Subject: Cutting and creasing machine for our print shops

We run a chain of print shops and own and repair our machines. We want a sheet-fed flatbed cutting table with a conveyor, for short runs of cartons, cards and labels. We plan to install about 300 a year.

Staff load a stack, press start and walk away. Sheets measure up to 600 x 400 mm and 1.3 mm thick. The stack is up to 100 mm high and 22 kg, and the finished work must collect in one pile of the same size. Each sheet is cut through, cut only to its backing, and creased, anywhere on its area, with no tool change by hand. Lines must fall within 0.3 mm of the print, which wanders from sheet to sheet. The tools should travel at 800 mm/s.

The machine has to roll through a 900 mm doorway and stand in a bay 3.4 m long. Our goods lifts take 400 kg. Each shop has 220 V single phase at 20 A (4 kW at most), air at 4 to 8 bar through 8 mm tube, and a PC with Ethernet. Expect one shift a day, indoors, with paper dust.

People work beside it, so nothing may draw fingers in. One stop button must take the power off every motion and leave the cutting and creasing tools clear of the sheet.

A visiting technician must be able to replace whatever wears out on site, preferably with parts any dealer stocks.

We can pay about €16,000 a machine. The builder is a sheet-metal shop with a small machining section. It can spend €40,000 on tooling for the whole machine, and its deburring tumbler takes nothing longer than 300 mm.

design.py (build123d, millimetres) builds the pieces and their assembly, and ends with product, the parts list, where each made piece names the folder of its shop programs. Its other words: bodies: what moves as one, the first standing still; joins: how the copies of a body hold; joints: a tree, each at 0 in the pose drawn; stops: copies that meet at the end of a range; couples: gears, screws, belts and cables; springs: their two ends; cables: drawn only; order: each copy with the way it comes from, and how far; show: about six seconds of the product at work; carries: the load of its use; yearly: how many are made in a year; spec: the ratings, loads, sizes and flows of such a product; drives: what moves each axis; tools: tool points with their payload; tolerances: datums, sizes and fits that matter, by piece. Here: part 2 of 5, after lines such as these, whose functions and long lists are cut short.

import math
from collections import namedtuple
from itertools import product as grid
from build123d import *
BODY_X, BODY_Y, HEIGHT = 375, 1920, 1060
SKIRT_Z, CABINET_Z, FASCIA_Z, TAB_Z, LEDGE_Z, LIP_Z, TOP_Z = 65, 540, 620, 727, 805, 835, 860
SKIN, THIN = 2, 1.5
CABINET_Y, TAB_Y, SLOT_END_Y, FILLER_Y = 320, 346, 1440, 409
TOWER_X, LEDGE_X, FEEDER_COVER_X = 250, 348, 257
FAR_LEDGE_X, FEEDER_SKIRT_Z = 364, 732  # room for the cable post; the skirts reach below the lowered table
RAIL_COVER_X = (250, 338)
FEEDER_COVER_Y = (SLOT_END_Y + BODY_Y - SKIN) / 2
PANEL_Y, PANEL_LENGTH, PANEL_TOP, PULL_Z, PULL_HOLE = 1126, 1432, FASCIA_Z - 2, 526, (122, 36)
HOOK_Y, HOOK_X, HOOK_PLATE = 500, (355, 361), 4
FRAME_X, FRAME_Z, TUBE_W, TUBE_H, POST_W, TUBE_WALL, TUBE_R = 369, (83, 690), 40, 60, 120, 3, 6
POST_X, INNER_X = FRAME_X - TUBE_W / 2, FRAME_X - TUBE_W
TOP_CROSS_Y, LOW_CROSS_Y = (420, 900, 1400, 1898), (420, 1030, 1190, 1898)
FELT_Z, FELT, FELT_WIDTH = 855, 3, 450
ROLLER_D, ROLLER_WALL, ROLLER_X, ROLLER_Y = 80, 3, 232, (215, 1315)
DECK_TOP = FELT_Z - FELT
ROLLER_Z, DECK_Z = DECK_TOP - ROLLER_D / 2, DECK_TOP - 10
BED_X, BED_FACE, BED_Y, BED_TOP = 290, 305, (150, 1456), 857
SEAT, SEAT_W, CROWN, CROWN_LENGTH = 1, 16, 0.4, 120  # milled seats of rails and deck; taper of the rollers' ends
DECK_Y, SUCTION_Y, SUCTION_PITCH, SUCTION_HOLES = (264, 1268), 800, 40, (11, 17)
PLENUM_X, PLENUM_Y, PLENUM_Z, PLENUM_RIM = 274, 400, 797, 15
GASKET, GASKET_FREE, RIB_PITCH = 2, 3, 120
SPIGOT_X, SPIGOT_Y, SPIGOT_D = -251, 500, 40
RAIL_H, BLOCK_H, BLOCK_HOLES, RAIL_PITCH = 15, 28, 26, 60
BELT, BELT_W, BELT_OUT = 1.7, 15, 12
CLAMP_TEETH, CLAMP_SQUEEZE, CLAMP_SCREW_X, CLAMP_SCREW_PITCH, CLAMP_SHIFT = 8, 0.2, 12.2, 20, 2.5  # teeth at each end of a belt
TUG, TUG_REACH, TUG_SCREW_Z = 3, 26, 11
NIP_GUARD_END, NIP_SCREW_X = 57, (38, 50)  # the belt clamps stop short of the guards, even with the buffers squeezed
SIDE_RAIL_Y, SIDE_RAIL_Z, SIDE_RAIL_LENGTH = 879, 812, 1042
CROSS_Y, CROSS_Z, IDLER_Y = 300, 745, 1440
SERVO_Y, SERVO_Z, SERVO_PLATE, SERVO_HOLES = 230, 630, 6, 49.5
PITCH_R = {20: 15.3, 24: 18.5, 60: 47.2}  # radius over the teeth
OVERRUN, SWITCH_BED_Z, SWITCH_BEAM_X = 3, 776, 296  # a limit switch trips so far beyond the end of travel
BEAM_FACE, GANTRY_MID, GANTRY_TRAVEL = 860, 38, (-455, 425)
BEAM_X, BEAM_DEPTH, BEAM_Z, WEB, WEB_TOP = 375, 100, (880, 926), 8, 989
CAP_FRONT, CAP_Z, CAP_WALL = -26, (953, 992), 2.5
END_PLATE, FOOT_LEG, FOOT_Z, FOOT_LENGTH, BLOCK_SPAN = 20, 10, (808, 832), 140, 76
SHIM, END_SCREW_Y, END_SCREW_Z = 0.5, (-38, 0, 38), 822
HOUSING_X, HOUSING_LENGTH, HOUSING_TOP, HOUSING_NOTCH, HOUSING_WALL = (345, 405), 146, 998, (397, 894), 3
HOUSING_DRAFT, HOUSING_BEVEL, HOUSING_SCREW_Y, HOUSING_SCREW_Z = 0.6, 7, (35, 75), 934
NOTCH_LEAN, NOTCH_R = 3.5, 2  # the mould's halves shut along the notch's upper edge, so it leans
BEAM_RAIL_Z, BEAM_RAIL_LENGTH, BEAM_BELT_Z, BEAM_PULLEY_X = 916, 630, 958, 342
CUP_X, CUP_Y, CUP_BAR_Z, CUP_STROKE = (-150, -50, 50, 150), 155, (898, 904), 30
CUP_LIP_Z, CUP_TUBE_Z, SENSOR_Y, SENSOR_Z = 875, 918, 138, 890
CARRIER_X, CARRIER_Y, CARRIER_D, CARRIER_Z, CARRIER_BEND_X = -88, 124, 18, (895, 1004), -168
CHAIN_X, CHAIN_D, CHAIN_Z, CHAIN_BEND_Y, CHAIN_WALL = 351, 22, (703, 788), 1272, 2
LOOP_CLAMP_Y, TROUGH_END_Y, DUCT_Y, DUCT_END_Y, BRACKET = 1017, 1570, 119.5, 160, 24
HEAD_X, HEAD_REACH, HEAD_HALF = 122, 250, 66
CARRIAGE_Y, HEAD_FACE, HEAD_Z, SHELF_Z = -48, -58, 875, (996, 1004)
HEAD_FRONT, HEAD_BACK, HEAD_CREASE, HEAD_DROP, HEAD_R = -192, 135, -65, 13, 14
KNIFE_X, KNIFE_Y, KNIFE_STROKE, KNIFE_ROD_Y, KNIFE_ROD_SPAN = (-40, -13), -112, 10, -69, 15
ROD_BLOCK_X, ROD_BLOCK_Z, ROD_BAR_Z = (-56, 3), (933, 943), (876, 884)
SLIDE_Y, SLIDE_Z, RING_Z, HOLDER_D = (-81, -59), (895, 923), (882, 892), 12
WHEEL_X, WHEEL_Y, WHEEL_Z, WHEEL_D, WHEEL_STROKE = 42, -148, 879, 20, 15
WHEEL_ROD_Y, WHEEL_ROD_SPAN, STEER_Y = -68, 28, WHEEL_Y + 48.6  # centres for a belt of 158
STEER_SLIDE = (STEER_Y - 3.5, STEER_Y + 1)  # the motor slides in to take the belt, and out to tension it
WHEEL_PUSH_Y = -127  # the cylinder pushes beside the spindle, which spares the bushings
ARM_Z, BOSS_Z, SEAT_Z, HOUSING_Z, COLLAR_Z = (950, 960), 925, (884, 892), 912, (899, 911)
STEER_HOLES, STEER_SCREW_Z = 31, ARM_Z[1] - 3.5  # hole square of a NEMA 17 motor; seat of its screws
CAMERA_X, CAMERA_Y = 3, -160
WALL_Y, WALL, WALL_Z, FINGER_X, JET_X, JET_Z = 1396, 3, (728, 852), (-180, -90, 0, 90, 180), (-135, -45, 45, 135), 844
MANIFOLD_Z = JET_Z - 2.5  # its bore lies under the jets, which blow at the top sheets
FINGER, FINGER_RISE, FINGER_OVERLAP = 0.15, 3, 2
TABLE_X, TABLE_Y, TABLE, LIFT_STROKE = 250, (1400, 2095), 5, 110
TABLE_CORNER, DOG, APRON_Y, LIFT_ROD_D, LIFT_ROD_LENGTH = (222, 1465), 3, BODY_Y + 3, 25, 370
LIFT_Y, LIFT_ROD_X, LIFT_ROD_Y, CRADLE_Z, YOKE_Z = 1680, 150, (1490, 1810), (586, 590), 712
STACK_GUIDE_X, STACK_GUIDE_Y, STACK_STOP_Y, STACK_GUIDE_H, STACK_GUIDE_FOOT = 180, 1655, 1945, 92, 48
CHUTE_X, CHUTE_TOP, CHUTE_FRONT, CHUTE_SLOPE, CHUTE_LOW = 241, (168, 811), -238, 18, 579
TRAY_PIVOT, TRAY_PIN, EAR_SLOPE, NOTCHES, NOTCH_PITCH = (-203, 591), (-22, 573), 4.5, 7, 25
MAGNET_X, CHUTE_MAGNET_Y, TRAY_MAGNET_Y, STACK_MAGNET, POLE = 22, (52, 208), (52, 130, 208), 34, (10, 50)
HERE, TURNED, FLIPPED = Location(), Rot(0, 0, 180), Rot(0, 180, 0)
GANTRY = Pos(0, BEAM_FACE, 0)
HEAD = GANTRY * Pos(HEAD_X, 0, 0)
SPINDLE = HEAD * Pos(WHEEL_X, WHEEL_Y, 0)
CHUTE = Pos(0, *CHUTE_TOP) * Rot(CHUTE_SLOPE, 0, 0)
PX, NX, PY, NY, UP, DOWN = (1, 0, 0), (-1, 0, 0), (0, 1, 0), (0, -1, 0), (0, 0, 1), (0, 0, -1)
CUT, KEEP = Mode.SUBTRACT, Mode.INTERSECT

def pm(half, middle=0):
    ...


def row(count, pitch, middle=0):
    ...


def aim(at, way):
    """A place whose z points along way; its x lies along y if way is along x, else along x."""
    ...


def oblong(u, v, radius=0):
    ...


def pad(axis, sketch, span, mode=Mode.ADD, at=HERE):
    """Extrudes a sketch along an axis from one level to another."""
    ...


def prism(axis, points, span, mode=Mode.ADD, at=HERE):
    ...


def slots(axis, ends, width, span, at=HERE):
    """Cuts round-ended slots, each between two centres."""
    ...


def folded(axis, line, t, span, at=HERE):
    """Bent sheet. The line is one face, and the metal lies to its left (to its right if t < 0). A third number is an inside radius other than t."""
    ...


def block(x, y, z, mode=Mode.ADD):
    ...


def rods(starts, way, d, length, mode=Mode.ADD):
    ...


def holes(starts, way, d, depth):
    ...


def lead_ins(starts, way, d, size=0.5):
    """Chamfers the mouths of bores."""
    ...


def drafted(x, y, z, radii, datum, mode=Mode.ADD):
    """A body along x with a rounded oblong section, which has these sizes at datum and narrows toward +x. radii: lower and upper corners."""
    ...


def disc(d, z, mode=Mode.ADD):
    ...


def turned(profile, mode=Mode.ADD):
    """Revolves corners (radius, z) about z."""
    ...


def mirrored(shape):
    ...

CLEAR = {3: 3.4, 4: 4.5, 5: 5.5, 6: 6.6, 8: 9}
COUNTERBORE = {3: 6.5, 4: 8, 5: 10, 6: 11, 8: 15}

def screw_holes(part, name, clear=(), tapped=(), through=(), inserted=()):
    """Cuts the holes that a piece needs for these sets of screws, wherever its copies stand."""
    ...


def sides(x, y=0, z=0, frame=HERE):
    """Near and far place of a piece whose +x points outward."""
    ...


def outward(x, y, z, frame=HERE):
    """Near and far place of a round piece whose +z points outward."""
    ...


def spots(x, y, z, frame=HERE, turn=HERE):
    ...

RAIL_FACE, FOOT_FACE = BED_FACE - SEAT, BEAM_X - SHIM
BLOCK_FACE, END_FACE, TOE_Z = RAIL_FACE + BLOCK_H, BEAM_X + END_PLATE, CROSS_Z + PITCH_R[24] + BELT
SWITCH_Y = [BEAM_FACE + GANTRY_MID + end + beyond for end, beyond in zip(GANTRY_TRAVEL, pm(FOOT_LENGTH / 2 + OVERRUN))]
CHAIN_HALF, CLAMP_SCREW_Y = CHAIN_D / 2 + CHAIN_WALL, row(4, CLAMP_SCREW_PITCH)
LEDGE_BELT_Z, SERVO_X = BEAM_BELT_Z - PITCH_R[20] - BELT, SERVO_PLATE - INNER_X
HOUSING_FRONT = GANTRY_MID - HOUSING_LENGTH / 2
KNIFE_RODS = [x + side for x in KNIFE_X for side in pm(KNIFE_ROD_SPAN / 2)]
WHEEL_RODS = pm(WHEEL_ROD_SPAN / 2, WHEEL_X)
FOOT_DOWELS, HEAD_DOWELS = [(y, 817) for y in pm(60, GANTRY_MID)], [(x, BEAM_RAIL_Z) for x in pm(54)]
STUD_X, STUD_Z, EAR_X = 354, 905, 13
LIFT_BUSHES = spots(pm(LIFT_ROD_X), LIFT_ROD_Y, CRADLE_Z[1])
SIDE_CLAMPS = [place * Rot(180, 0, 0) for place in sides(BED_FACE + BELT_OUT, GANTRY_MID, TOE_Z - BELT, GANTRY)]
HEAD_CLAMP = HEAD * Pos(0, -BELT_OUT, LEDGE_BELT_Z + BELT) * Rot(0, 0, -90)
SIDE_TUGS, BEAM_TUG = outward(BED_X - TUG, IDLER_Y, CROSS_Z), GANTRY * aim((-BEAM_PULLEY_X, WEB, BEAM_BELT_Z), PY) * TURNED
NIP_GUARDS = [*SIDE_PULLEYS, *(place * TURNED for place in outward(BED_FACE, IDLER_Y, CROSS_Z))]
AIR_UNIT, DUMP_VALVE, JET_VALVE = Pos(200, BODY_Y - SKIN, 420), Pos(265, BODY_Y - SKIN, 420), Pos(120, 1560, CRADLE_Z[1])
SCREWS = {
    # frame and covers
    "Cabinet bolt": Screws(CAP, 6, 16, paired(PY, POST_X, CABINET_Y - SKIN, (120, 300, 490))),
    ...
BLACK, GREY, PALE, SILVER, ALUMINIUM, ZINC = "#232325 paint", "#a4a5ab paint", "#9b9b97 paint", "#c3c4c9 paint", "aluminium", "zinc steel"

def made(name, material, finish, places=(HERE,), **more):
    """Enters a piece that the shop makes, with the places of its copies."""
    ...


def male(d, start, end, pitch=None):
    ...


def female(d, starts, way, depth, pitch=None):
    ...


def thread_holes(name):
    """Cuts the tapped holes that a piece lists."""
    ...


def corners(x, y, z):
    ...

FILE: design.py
@made("Feeder cover", "steel DC01", GREY, sides(BODY_X, FEEDER_COVER_Y))
def make_feeder_cover():
    half, inner, corner = FEEDER_COVER_Y - SLOT_END_Y, FEEDER_COVER_X - BODY_X, 2 * SKIN
    with BuildPart() as p:
        folded("y", [(0, FASCIA_Z), (0, TOP_Z), (inner / 2, TOP_Z)], SKIN, pm(half - corner))
        folded("y", [(-corner - 1, TOP_Z), (inner, TOP_Z), (inner, FEEDER_SKIRT_Z)], SKIN, pm(half))
        folded("z", [(LEDGE_X - BODY_X, -half), (0, -half), (0, half), (LEDGE_X - BODY_X, half)], SKIN, (LEDGE_Z + 0.5, TOP_Z - corner - 0.5))
        screw_holes(p, "Feeder cover", ["Feeder cover screw"])
    return p.part


@made("Name panel", "acrylic", "#1c1670 plastic", sides(BODY_X, FEEDER_COVER_Y, 638))
def make_name_panel():
    with BuildPart() as p:
        prism("x", oblong(pm(208), (0, 217), 2), (0, 2))
    return p.part


@made("Side panel", "steel DC01", PALE, sides(FRAME_X + THIN, PANEL_Y))
def make_side_panel():
    top, hem, half = PANEL_TOP, -20, PANEL_LENGTH / 2
    with BuildPart() as p:
        folded("y", [(hem, SKIRT_Z), (0, SKIRT_Z), (0, top), (hem, top)], THIN, pm(half - 46))
        block((-THIN, 0), pm(half), (SKIRT_Z + 2 * THIN + 0.5, top - 2 * THIN - 0.5))
        prism("x", oblong(pm(PULL_HOLE[0] / 2), pm(PULL_HOLE[1] / 2, PULL_Z), 1), (-THIN, 0), CUT)
        for y in pm(HOOK_Y):  # windows for the hooks' nibs
            prism("z", oblong((HOOK_X[0] - 0.5, HOOK_X[1] + 0.5), pm(HOOK_PLATE / 2 + 1, y), 0.5), (top - THIN, top), CUT, Pos(-FRAME_X - THIN, 0, 0))
        screw_holes(p, "Side panel", ["Panel knob"])
    return p.part


@made("Filler strip", "steel DC01", PALE, sides(FRAME_X, (CABINET_Y + 1 + FILLER_Y) / 2))
def make_filler_strip():
    with BuildPart() as p:
        prism("x", oblong(pm((FILLER_Y - CABINET_Y - 1) / 2), (SKIRT_Z, FASCIA_Z - 1), 1), (0, SKIN + 1))
        screw_holes(p, "Filler strip", ["Filler screw"])
    return p.part


@made("Rear panel", "steel DC01", BLACK, [Pos(0, BODY_Y, 0)])
def make_rear_panel():
    half = [(FRAME_X, SKIRT_Z, 3), (FRAME_X, FASCIA_Z), (BODY_X, FASCIA_Z), (BODY_X, TOP_Z, 4), (FEEDER_COVER_X, TOP_Z, 4), (FEEDER_COVER_X, FRAME_Z[1], 10)]
    with BuildPart() as p:
        prism("y", half + [(-x, *rest) for x, *rest in half[::-1]], (-SKIN, 0))
        slots("y", [((-260, z), (-60, z)) for z in row(9, 16, 260)], 7, (-SKIN, 0))
        holes([(AIR_UNIT.position.X, 0, AIR_UNIT.position.Z)], NY, 16, SKIN)
        screw_holes(p, "Rear panel", ["Rear panel screw", "Air unit screw", "Dump valve screw"])
    return p.part


LIP_X = RAIL_COVER_X[1] - (TOP_Z - BED_TOP)
RAIL_COVER_SECTION = [(RAIL_COVER_X[0], BED_TOP, 0.5), (LIP_X, BED_TOP, 1), (LIP_X, LIP_Z, 0.5), (RAIL_COVER_X[1], LIP_Z, 0.5), (RAIL_COVER_X[1], TOP_Z, 2), (RAIL_COVER_X[0], TOP_Z, 1)]


@made("Rail cover", "aluminium 6063-T6", SILVER, sides(0, (TAB_Y + SLOT_END_Y) / 2))
def make_rail_cover():
    with BuildPart() as p:
        prism("y", RAIL_COVER_SECTION, pm((SLOT_END_Y - TAB_Y) / 2 - 1))
        screw_holes(p, "Rail cover", ["Rail cover screw"])
    return p.part


# ---------------------------------------------------------------- bed and conveyor

# The rail and the deck each stand on the lower edge of a milled seat. The bed is shimmed level at its six bolts.
RAIL_SEAT = [(y, SIDE_RAIL_Z + (SEAT_W - RAIL_H) / 2) for y in pm(SIDE_RAIL_LENGTH / 2, SIDE_RAIL_Y)]
DECK_SEAT_W = 20
DECK_SEAT = [(y, DECK_Z + DECK_SEAT_W / 2) for y in (DECK_Y[0] - DECK_SEAT_W, DECK_Y[1])]
CROSS_BORE, CROSS_BORE_DEPTH = 32.02, {-1: 9, 1: 9.5}  # H7 for 6002 bearings: the near one is bonded in and locates the shaft, the far one floats


def bed_side(side):
    inner, outer, inward = side * BED_X, side * BED_FACE, (-side, 0, 0)
    step, tower = DECK_Y[0] - 2, TOP_Z - SKIN
    prism("x", [(BED_Y[0], FRAME_Z[1]), (BED_Y[1], FRAME_Z[1]), (BED_Y[1], BED_TOP), (TAB_Y - 1, BED_TOP), (TAB_Y - 3, tower), (step + 22, tower), (step, DECK_Z - 2), (BED_Y[0] + 6, DECK_Z - 2), (BED_Y[0], DECK_Z - 30)],
          sorted((inner, outer)))
    slots("x", [RAIL_SEAT], SEAT_W, sorted((side * RAIL_FACE, outer)))
    slots("x", [DECK_SEAT], DECK_SEAT_W, sorted((inner, inner + side * SEAT)))
    holes([(outer, CROSS_Y, CROSS_Z)], inward, 27, BED_FACE - BED_X)
    holes([(outer, CROSS_Y, CROSS_Z)], inward, CROSS_BORE, CROSS_BORE_DEPTH[side])
    lead_ins([(outer, CROSS_Y, CROSS_Z)], inward, CROSS_BORE)
    slots("x", [((IDLER_Y - 4, CROSS_Z), (IDLER_Y + 4, CROSS_Z))], 7, sorted((inner, outer)))


BED_SIDE_SCREWS = dict(tapped=["Bed bolt", "Side rail screw", "Rail cover screw", "Tower top screw"], through=["Side buffer screw", "Flange unit screw", "Take-up screw", "Feeder wall screw", "Nip guard screw"])


@made("Near bed side", "aluminium 6061-T6", BLACK, threads=female(8, corners(-BED_X, SWITCH_Y, SWITCH_BED_Z), NX, BED_FACE - BED_X, 1))
def make_near_bed_side():
    with BuildPart() as p:
        bed_side(-1)
        thread_holes("Near bed side")
        screw_holes(p, "Near bed side", ["Deck screw"], **BED_SIDE_SCREWS)
    return p.part


@made("Far bed side", "aluminium 6061-T6", BLACK)
def make_far_bed_side():
    with BuildPart() as p:
        bed_side(1)
        holes([(BED_X, ROLLER_Y[0], ROLLER_Z)], PX, 22, BED_FACE - BED_X)
        screw_holes(p, "Far bed side", ["Deck screw", "Gearbox screw"], **BED_SIDE_SCREWS)
    return p.part


@made("Deck", "aluminium 6061-T6", ALUMINIUM)
def make_deck():
    with BuildPart() as p:
        block(pm(BED_X + SEAT), DECK_Y, (DECK_Z, DECK_TOP))
        with Locations((0, SUCTION_Y, DECK_TOP)), GridLocations(SUCTION_PITCH, SUCTION_PITCH, *SUCTION_HOLES):
            Hole(1)
        screw_holes(p, "Deck", tapped=["Deck screw"], through=["Plenum screw"])
    return p.part


@made("Plenum", "aluminium 5052-H32", ALUMINIUM, [Pos(0, SUCTION_Y, 0)])
def make_plenum():
    rim, corner = DECK_Z - GASKET - THIN, 2 * THIN + 0.5
    with BuildPart() as p:
        for axis, half, other in (("y", PLENUM_X, PLENUM_Y), ("x", PLENUM_Y, PLENUM_X)):  # the corners are sealed after folding
            folded(axis, [(-half - PLENUM_RIM, rim), (-half, rim), (-half, PLENUM_Z), (half, PLENUM_Z), (half, rim), (half + PLENUM_RIM, rim)], THIN, pm(other - corner))
        holes([(SPIGOT_X, SPIGOT_Y - SUCTION_Y, PLENUM_Z)], UP, SPIGOT_D - 6, THIN)
        screw_holes(p, "Plenum", ["Plenum screw"])
    return p.part


@made("Plenum rib", "aluminium 5052-H32", ALUMINIUM, spots(pm(RIB_PITCH), SUCTION_Y, PLENUM_Z + THIN))
def make_plenum_rib():  # props the plenum's floor against the deck; air crosses through the windows
    height, half = DECK_Z - PLENUM_Z - THIN, RIB_PITCH / 2
    with BuildPart() as p:
        folded("y", [(-half, height), (-half, 0), (half, 0), (half, height)], THIN, pm(PLENUM_Y - 30))
        slots("x", [((y - 15, height / 2), (y + 15, height / 2)) for y in row(8, 90)], 18, pm(half))
    return p.part


@made("Plenum gasket", "foam", "black rubber", [Pos(0, SUCTION_Y, DECK_Z - GASKET)])
def make_plenum_gasket():  # squeezed by a third, down to the spacers round the screws
    with BuildPart() as p:
        prism("z", oblong(pm(PLENUM_X + PLENUM_RIM), pm(PLENUM_Y + PLENUM_RIM), 4), (0, GASKET_FREE))
        prism("z", oblong(pm(PLENUM_X - 4), pm(PLENUM_Y - 4), 4), (0, GASKET_FREE), CUT)
        holes([(seat.position.X, seat.position.Y - SUCTION_Y, 0) for seat in SCREWS["Plenum screw"].seats], UP, 7.2, GASKET_FREE)
    return p.part


@made("Hose spigot", "aluminium 6061-T6", ALUMINIUM, [Pos(SPIGOT_X, SPIGOT_Y, PLENUM_Z)])
def make_hose_spigot():
    with BuildPart() as p:
        disc(SPIGOT_D, (-70, 0))
        disc(SPIGOT_D - 4, (-70, 0), CUT)
    return p.part


@made("Roller tube", "mild steel S235", ZINC, [aim((0, y, ROLLER_Z), PX) for y in ROLLER_Y])
def make_roller_tube():  # crowned, so that the felt runs to the middle
    half = [(ROLLER_D / 2, ROLLER_X - CROWN_LENGTH), (ROLLER_D / 2 - CROWN, ROLLER_X), (ROLLER_D / 2 - ROLLER_WALL, ROLLER_X)]
    with BuildPart() as p:
        turned(half + [(r, -z) for r, z in half[::-1]])
    return p.part


HUB_R = ROLLER_D / 2 - ROLLER_WALL - 0.1


@made("Drive hub", "mild steel S235", ZINC, outward(ROLLER_X - 3, ROLLER_Y[0], ROLLER_Z))
def make_drive_hub():
    with BuildPart() as p:
        disc(2 * HUB_R, (-8, 0))
        disc(20.3, (-8, 0), CUT)
        holes([(24, 0, 0)], DOWN, 8, 8)  # vent and drain
    return p.part


@made("Idler hub", "mild steel S235", ZINC, outward(ROLLER_X - 3, ROLLER_Y[1], ROLLER_Z))
def make_idler_hub():
    with BuildPart() as p:  # seat of a 6004 bearing
        turned([(18, -16), (HUB_R - 1, -16), (HUB_R, -15), (HUB_R, 0), (21.5, 0), (20.99, -0.5), (20.99, -12), (18, -12)])
    return p.part


@made("Drive shaft", "mild steel S235", ZINC, [aim((0, ROLLER_Y[0], ROLLER_Z), PX)])
def make_drive_shaft():
    start, shoulder, end = 1 - BED_X, BED_FACE - 2, BED_FACE + 44
    with BuildPart() as p:
        turned([(0, start), (9, start), (10, start + 1), (10, shoulder - 1), (9, shoulder), (7, shoulder), (7, end - 1), (6, end), (0, end)])
        slots("y", [((0, BED_FACE + 11.5), (0, BED_FACE + 36.5))], 5, (4, 7))  # keyway to DIN 6885
    return p.part


@made("Idler axle", "steel C45", ZINC, [aim((0, ROLLER_Y[1], ROLLER_Z), PX)])
def make_idler_axle():  # the outer rings turn and are pressed in; the inner ones slide on g6 seats, with 0.3 of end play each way
    shoulder, end, seat = ROLLER_X - 15.3, BED_X - 0.5, 19.98 / 2
    half = [(12.5, shoulder), (seat, shoulder), (seat, shoulder + 14), (9.5, shoulder + 14.5), (9.5, end - 1), (8.5, end), (0, end)]
    with BuildPart() as p:
        turned(half + [(r, -z) for r, z in half[::-1]])
        screw_holes(p, "Idler axle", through=["Jack screw"])
    return p.part


@made("Axle sleeve", "mild steel S235", ZINC, outward(ROLLER_X - 3, ROLLER_Y[1], ROLLER_Z))
def make_axle_sleeve():  # keeps the bearing on its seat
    with BuildPart() as p:
        disc(25, (0, 40.5))
        disc(21, (0, 40.5), CUT)
    return p.part


@made("Take-up block", "aluminium 6061-T6", ALUMINIUM, [Pos(-BED_X, ROLLER_Y[1], ROLLER_Z) * FLIPPED, Pos(BED_X, ROLLER_Y[1], ROLLER_Z)])
def make_take_up_block():
    gap = 9.6
    with BuildPart() as p:
        prism("x", [(-25, -27), (37, -27), (37, 27), (-25, 27), (-25, gap), (22, gap, 6), (22, -gap, 6), (-25, -gap)], (-20, 0))
        screw_holes(p, "Take-up block", ["Take-up screw", "Jack screw"])
    return p.part


KEY_X, CROSS_SEAT_D, CROSS_END_D = (-INNER_X - BELT_OUT, *pm(BED_FACE + BELT_OUT)), 15.006, 14.98


@made("Cross shaft", "steel C45", "blackened steel", [aim((0, CROSS_Y, CROSS_Z), PX)])
def make_cross_shaft():
    shoulder, near, far = BED_X + 6, -INNER_X - 23, BED_FACE + 23
    seat, end = CROSS_SEAT_D / 2, CROSS_END_D / 2
    with BuildPart() as p:  # k5 seats of two 6002 bearings, and keyways to DIN 6885
        turned([(0, near), (end - 1, near), (end, near + 1), (end, -BED_FACE), (seat, -BED_FACE), (seat, -shoulder), (9, -shoulder),
                (9, shoulder), (seat, shoulder), (seat, BED_FACE), (end, BED_FACE), (end, far - 1), (end - 1, far), (0, far)])
        slots("y", [((0, z - 5.5), (0, z + 5.5)) for z in KEY_X], 5, (4.5, 8))
    return p.part


@made("Nip guard", "aluminium 6061-T6", ALUMINIUM, NIP_GUARDS)
def make_nip_guard():  # fills the room between a side belt's runs, so that a finger in the slot can't be drawn onto a pulley
    with BuildPart() as p:
        prism("z", oblong((20, NIP_GUARD_END), pm(PITCH_R[24] - 3), 2), (0, 20))
        disc(54, (0, 20), CUT)
        screw_holes(p, "Nip guard", ["Nip guard screw"])
    return p.part


@made("Servo plate", "mild steel S235", ZINC, [Pos(SERVO_X, SERVO_Y, SERVO_Z)])
def make_servo_plate():
    bolts = [(seat.position.Y - SERVO_Y, seat.position.Z - SERVO_Z) for seat in SCREWS["Servo plate screw"].seats]
    with BuildPart() as p:
        prism("x", oblong((-33, 165), pm(38), 4), (-SERVO_PLATE, 0))
        holes([(0, 0, 0)], NX, 50.3, SERVO_PLATE)  # pilot of a 60 mm servo
        slots("x", [((y - 3, z), (y + 3, z)) for y, z in bolts], 6.6, (-SERVO_PLATE, 0))
        screw_holes(p, "Servo plate", through=["Gantry servo screw"])
    return p.part


# ---------------------------------------------------------------- gantry

DOWEL_D, DOWEL_SLIP = 4, 4.05


@made("Gantry foot", "aluminium 6061-T6", ALUMINIUM, sides(0, GANTRY_MID, 0, GANTRY))
def make_gantry_foot():
    toe, leg = BED_FACE + 3, BLOCK_FACE + FOOT_LEG
    with BuildPart() as p:
        prism("y", [(toe, TOE_Z), (leg, TOE_Z), (leg, FOOT_Z[0]), (FOOT_FACE, FOOT_Z[0]), (FOOT_FACE, FOOT_Z[1]), (BLOCK_FACE, FOOT_Z[1]), (BLOCK_FACE, TOE_Z + 16), (toe, TOE_Z + 16)], pm(FOOT_LENGTH / 2))
        holes([(FOOT_FACE, y - GANTRY_MID, z) for y, z in FOOT_DOWELS], NX, DOWEL_D, 8)
        screw_holes(p, "Gantry foot", ["Foot screw"], ["End plate screw", "Side clamp screw"])
    return p.part


@made("Foot shim", "stainless steel 304", "stainless steel", sides(FOOT_FACE, GANTRY_MID, 0, GANTRY))
def make_foot_shim():  # picked from 0.1 to 1 thick, by 0.02, to fill the gap measured between foot and end plate, so that the blocks run unstrained
    with BuildPart() as p:
        prism("x", oblong(pm(68), FOOT_Z, 2), (0, SHIM))
        holes([(0, y - GANTRY_MID, z) for y, z in FOOT_DOWELS], PX, CLEAR[DOWEL_D], SHIM)
        holes([(0, y, END_SCREW_Z) for y in END_SCREW_Y], PX, CLEAR[6], SHIM)
    return p.part


@made("Belt clamp", "aluminium 6061-T6", ALUMINIUM, [*SIDE_CLAMPS, HEAD_CLAMP])
def make_belt_clamp():  # pinches the belt's back before its heel seats; its slots span one tooth, to square the gantry
    edge, jaw, grooves = BELT_W / 2 + 1, -CLAMP_SQUEEZE, row(2 * CLAMP_TEETH, 5)
    with BuildPart() as p:
        prism("y", [(-edge, jaw), (edge, jaw), (edge, -BELT), (15.8, -BELT), (15.8, 6), (-edge, 6)], pm(grooves[-1] + 4))
        slots("z", [((-edge - 2, y), (edge - 1.5, y)) for y in grooves], 3, (jaw, 2))  # grooves for HTD 5M teeth
        slots("z", [[(CLAMP_SCREW_X, end) for end in pm(CLAMP_SHIFT, y)] for y in CLAMP_SCREW_Y], CLEAR[3], (-BELT, 6))
    return p.part


@made("Belt tug", "mild steel S235", ZINC, [*SIDE_TUGS, BEAM_TUG])
def make_belt_tug():  # its screw draws an idler along the slot, before the idler's own screw is tightened
    with BuildPart() as p:
        folded("y", [(-12, 0), (TUG_REACH, 0), (TUG_REACH, TUG_SCREW_Z + 7)], TUG, pm(9))
        screw_holes(p, "Belt tug", ["Side idler screw"], through=["Side tug screw"])
    return p.part


@made("End plate", "aluminium 6061-T6", ALUMINIUM, spots(pm(BEAM_X + END_PLATE / 2), 0, 0, GANTRY))
def make_end_plate():
    (front, back), top = pm(68, GANTRY_MID), CAP_Z[1] - 1
    with BuildPart() as p:
        prism("x", [(front, FOOT_Z[0]), (back, FOOT_Z[0]), (back, top, 10), (front, top, 10)], pm(END_PLATE / 2))
        holes([(-END_PLATE / 2, y, z) for y, z in FOOT_DOWELS], PX, DOWEL_SLIP, END_PLATE)
        screw_holes(p, "End plate", ["End plate screw", "Beam screw", "Cap screw", "Beam tug screw"], through=["Housing screw"])
    return p.part


# A pad of the extrusion is milled down to the rail's seat. Its lower edge stays as the rail's shoulder, except under buffers and standoffs
PAD, PAD_Z = 2, (BEAM_RAIL_Z - 11, BEAM_RAIL_Z + 7)
BEAM_SEAT = [[(x, BEAM_RAIL_Z + (SEAT_W - RAIL_H) / 2) for x in pm(BEAM_X + SEAT_W)], *([(side * x, PAD_Z[0]) for x in (BEAM_X + SEAT_W, BEAM_RAIL_LENGTH / 2 + 7)] for side in pm(1))]
BEAM_SECTION = [(-12, BEAM_Z[0], 0.5), (BEAM_DEPTH, BEAM_Z[0], 1), (BEAM_DEPTH, BEAM_Z[1], 1), (WEB, BEAM_Z[1], 1), (WEB, WEB_TOP, 0.5), (0, WEB_TOP, 0.5),
                (0, PAD_Z[1]), (-PAD, PAD_Z[1], 0.5), (-PAD, PAD_Z[0], 0.5), (0, PAD_Z[0]), (0, BEAM_Z[0] + 4, 1), (-12, BEAM_Z[0] + 4, 0.5)]
BEAM_VOID = [(y, z, 1.5) for y, z in ((15, 885), (85, 885), (85, 895), (95, 895), (95, 911), (85, 911), (85, 921), (15, 921), (15, 911), (WEB, 911), (WEB, 895), (15, 895))]
BEAM_SWITCHES = [(x, LEDGE_BELT_Z - 3.5) for x in pm(SWITCH_BEAM_X)]


@made("Beam", "aluminium 6063-T6", ALUMINIUM, [GANTRY], threads=female(8, [(x, 0, z) for x, z in BEAM_SWITCHES], PY, WEB, 1))
def make_beam():
    with BuildPart() as p:
        prism("x", BEAM_SECTION, pm(BEAM_X))
        prism("x", BEAM_VOID, pm(BEAM_X), CUT)
        slots("y", BEAM_SEAT, SEAT_W, (-PAD, 0))
        slots("z", [((x - 8, -7), (x + 8, -7)) for x in row(6, 86)], 5, (BEAM_Z[0], BEAM_Z[0] + 4))
        holes([(BEAM_PULLEY_X, 0, BEAM_BELT_Z)], PY, 50.1, WEB)  # pilot of a 60 mm servo
        slots("y", [((-BEAM_PULLEY_X - 4, BEAM_BELT_Z), (4 - BEAM_PULLEY_X, BEAM_BELT_Z))], 7, (0, WEB))
        thread_holes("Beam")
        holes([(x, 0, STUD_Z) for x in pm(STUD_X)], PY, 4, WEB)
        screw_holes(p, "Beam", tapped=["Beam screw", "Beam unit screw"],
                    through=["Beam rail screw", "Beam buffer screw", "Carriage servo screw", "Carrier tray screw", "Cable post screw", "Cup cylinder screw"])
    return p.part


CAP_SECTION = [(CAP_FRONT, CAP_Z[0], 0.5), (CAP_FRONT + CAP_WALL, CAP_Z[0], 0.5), (CAP_FRONT + CAP_WALL, 979.5, 4), (-7.5, 979.5, 2), (-7.5, CAP_Z[1] - CAP_WALL, 1),
               (87.5, CAP_Z[1] - CAP_WALL, 1), (87.5, 979.5, 2), (BEAM_DEPTH - CAP_WALL, 979.5, 1), (BEAM_DEPTH - CAP_WALL, 962, 0.5), (BEAM_DEPTH, 962, 0.5),
               (BEAM_DEPTH, CAP_Z[1], 6), (CAP_FRONT, CAP_Z[1], 18)]


@made("Beam cap", "aluminium 6063-T6", SILVER, [GANTRY])
def make_beam_cap():
    with BuildPart() as p:
        prism("x", CAP_SECTION, pm(BEAM_X))
        screw_holes(p, "Beam cap", tapped=["Cap screw"])
    return p.part


def housing_body(wall=0):
    """The outside of the far housing, or the room within a wall of that thickness."""
    with BuildPart() as p:
        drafted((HOUSING_X[0], HOUSING_X[1] - wall), pm(HOUSING_LENGTH / 2 - wall, GANTRY_MID), (FOOT_Z[0] + wall, HOUSING_TOP - wall), (9 - wall / 2, 14 - wall), STUD_X)
        chamfer(p.faces().sort_by(Axis.X)[-1].edges(), HOUSING_BEVEL - 0.7 * wall)
        if wall:  # the inside corners on both sides of the bevel
            fillet([edge for edge in p.edges() if edge.bounding_box().size.X < 0.1 and edge.center().X > END_FACE - wall], 2 * wall / 3)
    return p.part


def housing_parting(margin):
    """What lies inboard of the far housing's rim and notch, to a margin round it. The mould parts on its face."""
    inner, (notch_x, notch_z), low, high = HOUSING_X[0], HOUSING_NOTCH, FOOT_Z[0] - margin, HOUSING_TOP + margin
    mouth_z = notch_z + (notch_x - inner) * math.tan(math.radians(NOTCH_LEAN))
    with BuildPart() as p:
        prism("y", [(inner - margin, low), (notch_x, low), (notch_x, notch_z, NOTCH_R), (inner, mouth_z), (inner, high), (inner - margin, high)], pm(HOUSING_LENGTH / 2 + margin, GANTRY_MID))
    return p.part


@made("Far end housing", "ABS", "#1d1d20 plastic", [GANTRY])
def make_far_end_housing():
    outer, wall = HOUSING_X[1], HOUSING_WALL
    with BuildPart() as p:
        add(housing_body())
        add(housing_body(wall), mode=CUT)
        add(housing_parting(1), mode=CUT)
        with Locations(*[aim((outer - wall, y, HOUSING_SCREW_Z), NX) for y in HOUSING_SCREW_Y]):
            Cone(4.6, 4.4, outer - wall - END_FACE, align=(Align.CENTER, Align.CENTER, Align.MIN))
        fillet(p.edges().filter_by(GeomType.CIRCLE).filter_by(lambda edge: edge.is_closed).group_by(Axis.X)[-1], 1)
        screw_holes(p, "Far end housing", ["Housing screw"])
        holes([(STUD_X, HOUSING_FRONT - 1, STUD_Z)], PY, CLEAR[4], wall + 2)
    return p.part


@made("Near end housing", "ABS", "#1d1d20 plastic", [GANTRY])
def make_near_end_housing():
    return mirrored(make_far_end_housing())


@made("Carrier tray", "steel DC01", BLACK, [GANTRY])
def make_carrier_tray():
    with BuildPart() as p:
        folded("x", [(BEAM_DEPTH, BEAM_Z[1]), (BEAM_DEPTH, BEAM_Z[0] + 2), (139, BEAM_Z[0] + 2), (139, BEAM_Z[0] + 17)], SKIN, (-340, CARRIER_X + 26))
        screw_holes(p, "Carrier tray", ["Carrier tray screw"], inserted=["Fixed end screw"])
    return p.part

@made("Cable post", "PA12", "black plastic", [GANTRY])
def make_cable_post():  # a closed elbow that tows the cable chain, and leads its lines up through the slot; it stops a finger's room from the feeder cover
    top, half, side = BEAM_Z[0] + 15, 10.5, CHAIN_X - 16

    def elbow(wall):
        (front, back), (low, high) = pm(half - wall, DUCT_Y), pm(CHAIN_HALF - wall, CHAIN_Z[1])
        return [(front, top), (front, low, 22 - wall), (DUCT_END_Y, low), (DUCT_END_Y, high), (back, high, 10 + wall), (back, top)]

    floor, (front, back) = CHAIN_Z[1] - CHAIN_HALF, pm(half, DUCT_Y)
    with BuildPart() as p:
        prism("y", oblong((295, CHAIN_X - half), (top - 5, BEAM_Z[1]), 2), (BEAM_DEPTH, BEAM_DEPTH + 5))
        prism("x", [(BEAM_DEPTH, BEAM_Z[1]), (BEAM_DEPTH + 7, BEAM_Z[1], 2), (front, top, 4), (back, top), (back, TOP_Z + 8, 4), (BEAM_DEPTH, TOP_Z + 8, 4)], (side, CHAIN_X - half))
        prism("x", elbow(0), pm(half, CHAIN_X))
        prism("x", elbow(CHAIN_WALL), pm(half - CHAIN_WALL, CHAIN_X), CUT)
        prism("z", oblong(pm(15, CHAIN_X), (back + 2, DUCT_END_Y + BRACKET), 4), (floor - 4, floor))
        screw_holes(p, "Cable post", ["Cable post screw", "Chain end screw"])
    return p.part


@made("Cup bar", "aluminium 6061-T6", ALUMINIUM, [GANTRY], threads=female(8, [(0, SENSOR_Y, CUP_BAR_Z[0])], UP, 6, 1))
def make_cup_bar():
    half = [(27, BEAM_DEPTH + 2, 3), (27, CUP_Y - 12, 6), (CUP_X[-1] + 14, CUP_Y - 12, 6), (CUP_X[-1] + 14, CUP_Y + 12, 6)]
    with BuildPart() as p:
        prism("z", half + [(-x, y, r) for x, y, r in half[::-1]], CUP_BAR_Z)
        holes([(x, CUP_Y, CUP_BAR_Z[0]) for x in CUP_X], UP, 6, 6)
        thread_holes("Cup bar")
        screw_holes(p, "Cup bar", ["Cup bar screw"])
    return p.part


# ---------------------------------------------------------------- head

@made("Carriage", "aluminium 6061-T6", ALUMINIUM, [HEAD])
def make_carriage():
    ledge = LEDGE_BELT_Z - 6.7
    with BuildPart() as p:
        block(pm(62), (CARRIAGE_Y, -BLOCK_H), (894, 952))
        block(pm(SWITCH_BEAM_X - HEAD_REACH - OVERRUN), (-BLOCK_H, -2), (ledge, LEDGE_BELT_Z))  # carries the belt, and trips the limit switches
        holes([(x, CARRIAGE_Y, z) for x, z in HEAD_DOWELS], PY, DOWEL_D, 8)
        screw_holes(p, "Carriage", ["Carriage screw"], ["Head plate screw"], ["Head clamp screw"])
    return p.part


@made("Head plate", "aluminium 6061-T6", ALUMINIUM, [HEAD])
def make_head_plate():
    with BuildPart() as p:
        block(pm(HEAD_HALF), (HEAD_FACE, CARRIAGE_Y), (HEAD_Z, SHELF_Z[0]))
        holes([(x, HEAD_FACE, z) for x, z in HEAD_DOWELS], PY, DOWEL_SLIP, 10)
        screw_holes(p, "Head plate", ["Head plate screw"], ["Shelf screw", "Head cover screw"], ["Rod block screw", "Rod bar screw", "Spring seat screw"])
    return p.part


@made("Head shelf", "aluminium 6061-T6", ALUMINIUM, [HEAD])
def make_head_shelf():
    half = [(HEAD_HALF, HEAD_FRONT + 6, 14), (HEAD_HALF, 90, 3), (16, 90, 6), (16, CARRIER_Y - 13, 3)]
    with BuildPart() as p:
        prism("z", half + [(-x, y, r) for x, y, r in half[::-1]], SHELF_Z)
        prism("z", oblong((-52, 20), (-125, -84), 6), SHELF_Z, CUT)  # way for the leads and tubes
        holes([(CAMERA_X, CAMERA_Y, SHELF_Z[0])], UP, 12, 8)
        holes([(WHEEL_X, WHEEL_PUSH_Y, SHELF_Z[0])], UP, 9, 8)
        holes([(x, WHEEL_ROD_Y, SHELF_Z[0]) for x in WHEEL_RODS], UP, 6.05, 8)
        screw_holes(p, "Head shelf", ["Shelf screw", "Camera screw"], ["Head cover screw"], ["Wheel cylinder screw", "Head junction screw", "Moving end screw"])
    return p.part


@made("Rod block", "aluminium 6061-T6", ALUMINIUM, [HEAD], threads=female(8, corners(KNIFE_X, KNIFE_ROD_Y, ROD_BLOCK_Z[0]), UP, 10, 1))
def make_rod_block():
    front, leg = HEAD_FACE - 20, HEAD_FACE - 4
    with BuildPart() as p:
        prism("x", [(front, ROD_BLOCK_Z[0]), (HEAD_FACE, ROD_BLOCK_Z[0]), (HEAD_FACE, 962), (leg, 962), (leg, ROD_BLOCK_Z[1]), (front, ROD_BLOCK_Z[1])], ROD_BLOCK_X)
        holes([(x, KNIFE_ROD_Y, ROD_BLOCK_Z[0]) for x in KNIFE_RODS], UP, DOWEL_SLIP, 10)
        thread_holes("Rod block")
        holes([(x, front, sum(ROD_BLOCK_Z) / 2) for x in KNIFE_RODS], PY, 3, KNIFE_ROD_Y - front)
        screw_holes(p, "Rod block", ["Rod block screw"])
    return p.part


ROD_PRESS, KNIFE_BORE, WHEEL_BORE = 3.98, 8.02, 12.02  # the ball bushings slip into H7 bores, with retaining compound
KNIFE_BUSHING_Z, KNIFE_ROD_WAY = (SLIDE_Z[0] + 2, SLIDE_Z[1] - 12), 5


@made("Rod bar", "aluminium 6061-T6", ALUMINIUM, [HEAD])
def make_rod_bar():
    with BuildPart() as p:
        block(ROD_BLOCK_X, (HEAD_FACE - 18, HEAD_FACE), ROD_BAR_Z)
        holes([(x, KNIFE_ROD_Y, ROD_BAR_Z[0]) for x in KNIFE_RODS], UP, ROD_PRESS, 8)
        screw_holes(p, "Rod bar", ["Rod bar screw"])
    return p.part


@made("Knife slide", "aluminium 6061-T6", ALUMINIUM, spots(KNIFE_X, 0, 0, HEAD))
def make_knife_slide():
    (low, high), half = SLIDE_Z, 13
    with BuildPart() as p:
        prism("y", [(1.5 - half, low), (half - 1.5, low), (half, low + 3), (half, high), (-half, high), (-half, low + 3)], SLIDE_Y)
        holes(corners(pm(KNIFE_ROD_SPAN / 2), KNIFE_ROD_Y, high), DOWN, KNIFE_ROD_WAY, high - low)
        holes(corners(pm(KNIFE_ROD_SPAN / 2), KNIFE_ROD_Y, high), DOWN, KNIFE_BORE, high - KNIFE_BUSHING_Z[0])  # seats of two LM4UU bushings each
        lead_ins(corners(pm(KNIFE_ROD_SPAN / 2), KNIFE_ROD_Y, high), DOWN, KNIFE_BORE, 0.3)
        holes([(0, KNIFE_ROD_Y, high)], DOWN, 4, 7.5)
        holes([(0, KNIFE_ROD_Y, high)], DOWN, 3.3, 9.6)
        screw_holes(p, "Knife slide", tapped=["Knife clamp screw"])
    return p.part


@made("Far knife clamp", "aluminium 6061-T6", ALUMINIUM, [HEAD * Pos(KNIFE_X[1], 0, 0)], threads=female(3, [(EAR_X, KNIFE_Y + 1.5, sum(RING_Z) / 2)], PY, 6))
def make_far_knife_clamp():
    back, front, middle = SLIDE_Y[0], SLIDE_Y[0] - 5, sum(RING_Z) / 2
    with BuildPart() as p:
        block(pm(7.5), (front, back), (RING_Z[0], 920))
        block(pm(7.5), (KNIFE_Y, front), RING_Z)
        rods([(0, KNIFE_Y, RING_Z[0])], UP, 18, 10)
        prism("z", oblong((0, EAR_X + 4), (KNIFE_Y - 5.5, KNIFE_Y + 7.5), 1), RING_Z)
        holes([(0, KNIFE_Y, RING_Z[0])], UP, HOLDER_D, 10)
        block((0, EAR_X + 4), pm(1.5, KNIFE_Y), RING_Z, CUT)
        slots("y", [((0, 901), (0, 914))], 3.4, (front, back))
        holes([(EAR_X, KNIFE_Y, middle)], NY, 3.4, 6)
        thread_holes("Far knife clamp")
    return p.part


@made("Near knife clamp", "aluminium 6061-T6", ALUMINIUM, [HEAD * Pos(KNIFE_X[0], 0, 0)], threads=female(3, [(-EAR_X, KNIFE_Y + 1.5, sum(RING_Z) / 2)], PY, 6))
def make_near_knife_clamp():
    return mirrored(make_far_knife_clamp())


@made("Thumbscrew", "brass C360", "brass", [HEAD * aim((x, KNIFE_Y - 5.5, sum(RING_Z) / 2), NY) for x in (KNIFE_X[0] - EAR_X, KNIFE_X[1] + EAR_X)],
      threads=male(3, (0, 0, -2), (0, 0, -13)))
def make_thumbscrew():
    with BuildPart() as p:  # M3, with a knurled head
        turned([(0, -13), (1.1, -13), (1.5, -12.6), (1.5, 0), (3, 0), (3, 4), (4.5, 4), (5, 4.5), (5, 9.5), (4.5, 10), (0, 10)])
        block(pm(5), pm(0.75), (8.8, 10), CUT)
        block(pm(0.75), pm(5), (8.8, 10), CUT)
    return p.part


@made("Spring seat", "aluminium 6061-T6", ALUMINIUM, [HEAD])
def make_spring_seat():
    left, front = 8, HEAD_FACE - 32
    with BuildPart() as p:
        prism("z", [(left, HEAD_FACE), (left, front), (HEAD_HALF - 9, front), (HEAD_HALF - 1, front + 8), (HEAD_HALF - 1, HEAD_FACE)], SEAT_Z)
        holes([(x, WHEEL_ROD_Y, SEAT_Z[0]) for x in WHEEL_RODS], UP, 5.98, 8)
        screw_holes(p, "Spring seat", ["Spring seat screw"])
    return p.part


SPRING_D, SPRING_WIRE, SPRING_COILS, SPRING_FREE = 11, 0.9, 13, 52


@made("Wheel spring", "spring steel", "steel", spots(WHEEL_RODS, WHEEL_ROD_Y, SEAT_Z[1], HEAD))
def make_wheel_spring():
    with BuildPart() as p:
        disc(SPRING_D, (0, BOSS_Z - SEAT_Z[1]))
        disc(SPRING_D - 2 * SPRING_WIRE, (0, BOSS_Z - SEAT_Z[1]), CUT)
    return p.part


@made("Wheel arm", "aluminium 6061-T6", ALUMINIUM, [HEAD * Pos(WHEEL_X, 0, 0)])
def make_wheel_arm():
    half, back = 22.5, HEAD_FACE - 1
    screw_slots = [[(x, y + end) for end in STEER_SLIDE] for x, y in grid(pm(STEER_HOLES / 2), repeat=2)]
    with BuildPart() as p:
        prism("z", [(-half, back), (-half, WHEEL_Y - half, 12), (half, WHEEL_Y - half, 12), (half, back)], ARM_Z)
        block(pm(half), (WHEEL_ROD_Y - 9, back), (BOSS_Z, ARM_Z[0]))
        holes([(x, WHEEL_ROD_Y, BOSS_Z) for x in pm(WHEEL_ROD_SPAN / 2)], UP, WHEEL_BORE, 35)  # seats of LM6LUU bushings
        lead_ins([(x, WHEEL_ROD_Y, ARM_Z[1]) for x in pm(WHEEL_ROD_SPAN / 2)], DOWN, WHEEL_BORE)
        holes([(0, WHEEL_Y, ARM_Z[0])], UP, 24, 10)
        lead_ins([(0, WHEEL_Y, ARM_Z[0])], UP, 24)
        slots("z", [[(0, end) for end in STEER_SLIDE]], 22.6, ARM_Z)  # clears the 22 pilot of a NEMA 17 motor
        slots("z", screw_slots, CLEAR[3], ARM_Z)
        slots("z", screw_slots, COUNTERBORE[3], (STEER_SCREW_Z, ARM_Z[1]))
        holes([(0, WHEEL_PUSH_Y, ARM_Z[1])], DOWN, 4, 10)
        screw_holes(p, "Wheel arm", ["Spindle housing screw"])
    return p.part


@made("Spindle housing", "aluminium 6061-T6", ALUMINIUM, [SPINDLE])
def make_spindle_housing():
    low, top, seat = HOUSING_Z, ARM_Z[0] + 2, 18.99 / 2
    with BuildPart() as p:  # two seats of 698 bearings
        turned([(9.8, low), (20, low), (20.5, low + 0.5), (20.5, ARM_Z[0]), (11.97, ARM_Z[0]), (11.97, top - 0.4), (11.5, top), (9.8, top), (seat, top - 0.3),
                (seat, top - 6), (8, top - 6), (8, low + 6), (seat, low + 6), (seat, low + 0.3)])
        screw_holes(p, "Spindle housing", tapped=["Spindle housing screw"])
    return p.part


SPINDLE_SEAT_D, SPINDLE_END_D = 7.99, 7.98  # g6: it slides through the bearings, whose outer rings are pressed


@made("Spindle", "stainless steel 303", "stainless steel", [SPINDLE])
def make_spindle():
    (low, high), top, seat, step = COLLAR_Z, ARM_Z[1] + 17, SPINDLE_SEAT_D / 2, ARM_Z[0] + 2
    with BuildPart() as p:
        turned([(0, low + 9), (4, low + 9), (4, low), (11.5, low), (12, low + 0.5), (12, high), (5.5, high), (5.5, HOUSING_Z),
                (seat, HOUSING_Z), (seat, step), (SPINDLE_END_D / 2, step), (SPINDLE_END_D / 2, top - 0.5), (3.5, top), (0, top)])
        block((3.5, 4), pm(4), (top - 7, top), CUT)
        holes([(0, -12, low + 4.5)], PY, 4, 12)
    return p.part


@made("Spindle spacer", "stainless steel 303", "stainless steel", [SPINDLE * Pos(0, 0, ARM_Z[0] + 2)])
def make_spindle_spacer():
    with BuildPart() as p:
        disc(11, (0, 9))
        disc(8.1, (0, 9), CUT)
    return p.part


@made("Wheel fork", "aluminium 7075-T6", ALUMINIUM, [SPINDLE * Pos(0, 0, WHEEL_Z)])
def make_wheel_fork():
    stem = COLLAR_Z[0] + 9 - WHEEL_Z
    with BuildPart() as p:
        prism("z", oblong(pm(11), pm(10), 2), (-6, 17))
        disc(7.96, (17, stem))
        block(pm(5), pm(10), (-6, 11.5), CUT)
        block(pm(4), (-4, -3.5), (stem - 8, stem), CUT)
        holes([(-11, 0, 0)], PX, DOWEL_SLIP, 22)
    return p.part


@made("Creasing wheel", "brass C360", "brass", [SPINDLE * aim((0, 0, WHEEL_Z), PX)])
def make_creasing_wheel():
    half = [(WHEEL_D / 2, 0.32), (8.8, 0.32), (7.5, 2), (5.5, 2), (5.5, 4.9), (DOWEL_SLIP / 2, 4.9)]
    with BuildPart() as p:  # the rim is 0.63 thick
        turned(half + [(r, -z) for r, z in half[::-1]])
    return p.part


@made("Head cover", "steel DC01", GREY, [HEAD])
def make_head_cover():
    x, leg, brow, vent = HEAD_HALF + THIN, (-114, -40), 958, (-118, 1027)
    side = [(HEAD_FRONT - 1, brow), (leg[0], brow, 8), (leg[0], HEAD_Z, 8), (leg[1], HEAD_Z, 6), (leg[1], CAP_Z[1] + 2, 3), (92, CAP_Z[1] + 2, 2), (92, 1015, 2),
            (HEAD_BACK, 1015), (HEAD_BACK, HEIGHT - HEAD_DROP), (HEAD_CREASE, HEIGHT), (HEAD_FRONT - 1, HEIGHT)]
    with BuildSketch() as louvres:
        with Locations(vent):
            for radius in row(5, -4.5, 19):
                Circle(radius + 1)
                Circle(radius - 1, mode=CUT)
            Rectangle(62, 2.5, rotation=45, mode=CUT)
            Rectangle(62, 2.5, rotation=-45, mode=CUT)
    with BuildPart() as p:
        folded("z", [(-x, HEAD_BACK), (-x, HEAD_FRONT, HEAD_R - THIN), (x, HEAD_FRONT, HEAD_R - THIN), (x, HEAD_BACK)], THIN, (HEAD_Z, HEIGHT))
        prism("x", side, pm(x + 1), KEEP)
        pad("x", louvres.sketch, pm(x + 1), CUT)
        prism("x", [(leg[1], 917), (leg[1], 920), (HEAD_FACE + 7, 920), (HEAD_FACE + 7, 935), (HEAD_FACE + 4, 935), (HEAD_FACE + 4, 917)], pm(x + 1), CUT)
        slots("x", [((HEAD_FACE + 5, HEAD_Z - 5), (HEAD_FACE + 5, HEAD_Z + 6))], 5, pm(x + 1))
        screw_holes(p, "Head cover", ["Head cover screw"])
    return p.part


@made("Head lid", "steel DC01", GREY, [HEAD])
def make_head_lid():
    with BuildPart() as p:
        folded("x", [(HEAD_FRONT, HEIGHT), (HEAD_CREASE, HEIGHT), (HEAD_BACK, HEIGHT - HEAD_DROP), (HEAD_BACK, 1018)], -THIN, pm(HEAD_HALF))
        prism("z", [(-HEAD_HALF, HEAD_FRONT + THIN, HEAD_R - THIN), (HEAD_HALF, HEAD_FRONT + THIN, HEAD_R - THIN), (HEAD_HALF, HEAD_BACK + 1), (-HEAD_HALF, HEAD_BACK + 1)], (1000, HEIGHT + 1), KEEP)
    return p.part


# ---------------------------------------------------------------- feeder

TABLE_SWITCH, (LIFT_BUFFER_Y, LOW_SWITCH_Y) = (232, 838), pm(40, LIFT_Y)
JET_HOLE = 3.6  # beside the fold, so drilled after folding


@made("Feeder wall", "stainless steel 304", "stainless steel", [Pos(0, WALL_Y, 0)], threads=female(8, [(TABLE_SWITCH[0], 0, TABLE_SWITCH[1])], NY, WALL, 1))
def make_feeder_wall():
    corner = 2 * WALL + 0.5
    with BuildPart() as p:
        folded("x", [(0, WALL_Z[0]), (0, WALL_Z[1]), (-30, WALL_Z[1])], WALL, pm(BED_X - corner))
        folded("z", [(-BED_X, -34), (-BED_X, 0), (BED_X, 0), (BED_X, -34)], -WALL, (790, WALL_Z[1] - corner))
        for side in pm(1):  # a window for the key to each jack screw, and room for the gantry's rear switch
            block((side * (BED_X - 18), side * (BED_X + 1)), (-12, 1), pm(7, ROLLER_Z), CUT)
            block((side * (BED_X - 34), side * BED_X), (-WALL, 0), (WALL_Z[0], SWITCH_BED_Z + 8), CUT)
        holes([(x, 0, JET_Z) for x in JET_X], NY, JET_HOLE, WALL)
        thread_holes("Feeder wall")
        screw_holes(p, "Feeder wall", ["Feeder wall screw", "Manifold screw"], ["Finger screw"])
    return p.part


MANIFOLD_SECTION, MANIFOLD_HALF, MANIFOLD_BORE, MANIFOLD_AXIS = [(-16, -20, 1), (0, -20, 1), (0, 6.5, WALL), (-16, 6.5, WALL)], 180, 6.8, -8


@made("Air manifold", "aluminium 6063-T6", ALUMINIUM, [Pos(0, WALL_Y - WALL, MANIFOLD_Z)])
def make_air_manifold():
    with BuildPart() as p:
        prism("x", MANIFOLD_SECTION, pm(MANIFOLD_HALF))
        holes([(-MANIFOLD_HALF, MANIFOLD_AXIS, 0)], PX, MANIFOLD_BORE, 2 * MANIFOLD_HALF)
        holes([(x, MANIFOLD_AXIS, 0) for x in (-MANIFOLD_HALF, MANIFOLD_HALF - 10)], PX, 8, 10)
        holes([(x, 0, JET_Z - MANIFOLD_Z) for x in JET_X], NY, 1.5, 8)
        screw_holes(p, "Air manifold", tapped=["Manifold screw"])
    return p.part


@made("Separator finger", "stainless spring steel 301", "stainless steel", spots(FINGER_X, WALL_Y, WALL_Z[1]), flexible=True)
def make_separator_finger():  # the sheet's edge flicks past it after 11 of the 20 that the cups rise above it; stiff board bends it aside
    with BuildPart() as p:
        folded("x", [(-28, 0), (-14, 0, 1), (-8, FINGER_RISE, 1), (FINGER_OVERLAP, FINGER_RISE)], FINGER, pm(8))
        screw_holes(p, "Separator finger", ["Finger screw"])
    return p.part


@made("Lift cradle", "mild steel S235", BLACK, threads=female(8, [(0, LOW_SWITCH_Y, CRADLE_Z[1])], DOWN, 4, 1) + female(4, [(0, LIFT_BUFFER_Y, CRADLE_Z[1])], DOWN, 4))
def make_lift_cradle():
    front, back, t = TOP_CROSS_Y[2] + TUBE_W / 2, TOP_CROSS_Y[3] - TUBE_W / 2, CRADLE_Z[1] - CRADLE_Z[0]
    with BuildPart() as p:
        folded("x", [(front, FRAME_Z[1] - 8), (front, CRADLE_Z[0]), (back, CRADLE_Z[0]), (back, FRAME_Z[1] - 8)], t, pm(190))
        holes([place.position for place in LIFT_BUSHES], DOWN, 40.3, t)
        holes([(0, LIFT_Y, CRADLE_Z[1])], DOWN, 38.4, t)  # pilot of a NEMA 23 motor
        thread_holes("Lift cradle")
        screw_holes(p, "Lift cradle", ["Cradle screw", "Lift motor screw"], ["Lift bush screw", "Jet valve screw"])
    return p.part


@made("Lift table", "mild steel S235", "#a9a69c paint")
def make_lift_table():  # its front corners are cut back, to leave a finger's room under the rail covers
    (x, y), (front, back) = TABLE_CORNER, TABLE_Y
    half = [(x, front, 6), (x, y, 6), (TABLE_X, y, 6), (TABLE_X, back, 6)]
    with BuildPart() as p:
        prism("z", half + [(-u, v, radius) for u, v, radius in half[::-1]], (FELT_Z - TABLE, FELT_Z))
        holes([(seat.position.X, LIFT_Y, FELT_Z) for seat in SCREWS["Lift nut screw"].seats], DOWN, 7, TABLE)  # way in for the nut's screws
        screw_holes(p, "Lift table", ["Lift rod screw"], through=["Apron screw"])
    return p.part


@made("Lift dog", "mild steel S235", "#a9a69c paint", [Pos(TABLE_SWITCH[0], TABLE_Y[0], 0)])
def make_lift_dog():  # covers the upper switch from just beyond the table's highest place
    table, top = FELT_Z - TABLE, TABLE_SWITCH[1] - OVERRUN
    with BuildPart() as p:
        prism("y", [(-36, table), (-36, top - 18, 3), (10, top - 18, 3), (10, top, 1), (-18, top, 3), (-18, table)], (0, DOG))
    return p.part


@made("Lift apron", "steel DC01", "#a9a69c paint")
def make_lift_apron():  # rides with the table, and shuts the opening under it in the rear panel
    table, low = FELT_Z - TABLE, FRAME_Z[1] - 5
    with BuildPart() as p:
        folded("x", [(APRON_Y + 27, table), (APRON_Y, table), (APRON_Y, low)], SKIN, pm(TABLE_X - 5))
        prism("y", oblong(pm(FEEDER_COVER_X + 5), (low, table - 7), 4), (APRON_Y, APRON_Y + SKIN))
        screw_holes(p, "Lift apron", ["Apron screw"])
    return p.part


@made("Lift yoke", "mild steel S235", "#a9a69c paint", [Pos(0, LIFT_Y, 0)])
def make_lift_yoke():
    t, rim = 3, FELT_Z - TABLE - 3
    with BuildPart() as p:
        folded("y", [(-150, rim), (-120, rim), (-42, YOKE_Z), (42, YOKE_Z), (120, rim), (150, rim)], t, pm(48))
        holes([(0, 0, YOKE_Z)], UP, 18.3, t)
        screw_holes(p, "Lift yoke", ["Lift nut screw"])
    return p.part


def pole_window(at):
    """Where a magnet reaches through a guide's foot."""
    prism("z", oblong(pm(POLE[0] / 2 + 0.2), pm(POLE[1] / 2 + 0.2), 2), pm(THIN), CUT, at)


@made("Stack guide", "stainless steel 304", "stainless steel", sides(STACK_GUIDE_X, STACK_GUIDE_Y, FELT_Z))
def make_stack_guide():
    with BuildPart() as p:
        folded("y", [(0, STACK_GUIDE_H), (0, 0), (STACK_GUIDE_FOOT, 0)], THIN, pm(65))
        prism("x", [(-65, -1), (65, -1), (65, STACK_GUIDE_H, 5), (-65, STACK_GUIDE_H, 5)], (-1, STACK_GUIDE_FOOT + 1), KEEP)
        prism("z", oblong((2 * THIN + 0.5, STACK_GUIDE_FOOT), pm(100), 5), (0, THIN))
        pole_window(Pos(STACK_MAGNET, 0, 0))
    return p.part


@made("Stack stop", "stainless steel 304", "stainless steel", [Pos(0, STACK_STOP_Y, FELT_Z)])
def make_stack_stop():
    with BuildPart() as p:
        folded("x", [(0, STACK_GUIDE_H), (0, 0), (60, 0)], THIN, pm(55))
        prism("y", [(-55, -1), (55, -1), (55, STACK_GUIDE_H, 10), (-55, STACK_GUIDE_H, 10)], (-1, 61), KEEP)
        pole_window(Pos(0, STACK_MAGNET, 0) * Rot(0, 0, 90))
    return p.part


# ---------------------------------------------------------------- delivery

def chute_level(y, below=0):
    """Height of the chute's face at y, or of a line that far below it."""
    slope = math.radians(CHUTE_SLOPE)
    return CHUTE_TOP[1] + (y - CHUTE_TOP[0]) * math.tan(slope) - below / math.cos(slope)


@made("Chute", "steel DC01", GREY)
def make_chute():
    with BuildPart() as p:
        folded("x", [CHUTE_TOP, (CHUTE_FRONT, chute_level(CHUTE_FRONT)), (CHUTE_FRONT, CHUTE_LOW + 2)], SKIN, pm(CHUTE_X))
        screw_holes(p, "Chute", ["Chute screw", "Chute front screw"])
    return p.part


@made("Far chute cheek", "steel DC01", GREY)
def make_far_chute_cheek():
    front, back, tab, x = CHUTE_FRONT + 3 * SKIN + 0.5, 160, pm(16, TRAY_PIN[0]), (CHUTE_X - SKIN, CHUTE_X)
    with BuildPart() as p:
        prism("x", [(front, CHUTE_LOW), (tab[0], CHUTE_LOW + 13, 3), (tab[0], TRAY_PIN[1] - 14, 8), (tab[1], TRAY_PIN[1] - 14, 8), (tab[1], CHUTE_LOW + 13, 3), (back, CHUTE_LOW + 13, 6),
                    (back, chute_level(back, 3 * SKIN + 0.5)), (front, chute_level(front, 3 * SKIN + 0.5))], x)
        folded("y", [(CHUTE_X, -12), (CHUTE_X, -SKIN), (CHUTE_X - 30, -SKIN)], SKIN, (-412, -14), CHUTE)
        folded("z", [(CHUTE_X - 26, CHUTE_FRONT + SKIN), (CHUTE_X, CHUTE_FRONT + SKIN), (CHUTE_X, front + 6)], SKIN, (CHUTE_LOW + 26, 662))
        slots("x", [((-350, -17), (-150, -17))], 6, x, CHUTE)
        onward = Vector(PY).rotate(Axis.X, EAR_SLOPE) * NOTCH_PITCH  # a hole for the tray's front screw at each notch
        holes([Vector(CHUTE_X, *TRAY_PIVOT) + onward * k for k in range(1, NOTCHES)], NX, CLEAR[8], SKIN)
        screw_holes(p, "Far chute cheek", ["Chute bolt", "Tray screw"], inserted=["Chute screw", "Chute front screw"])
    return p.part


@made("Near chute cheek", "steel DC01", GREY)
def make_near_chute_cheek():
    return mirrored(make_far_chute_cheek())
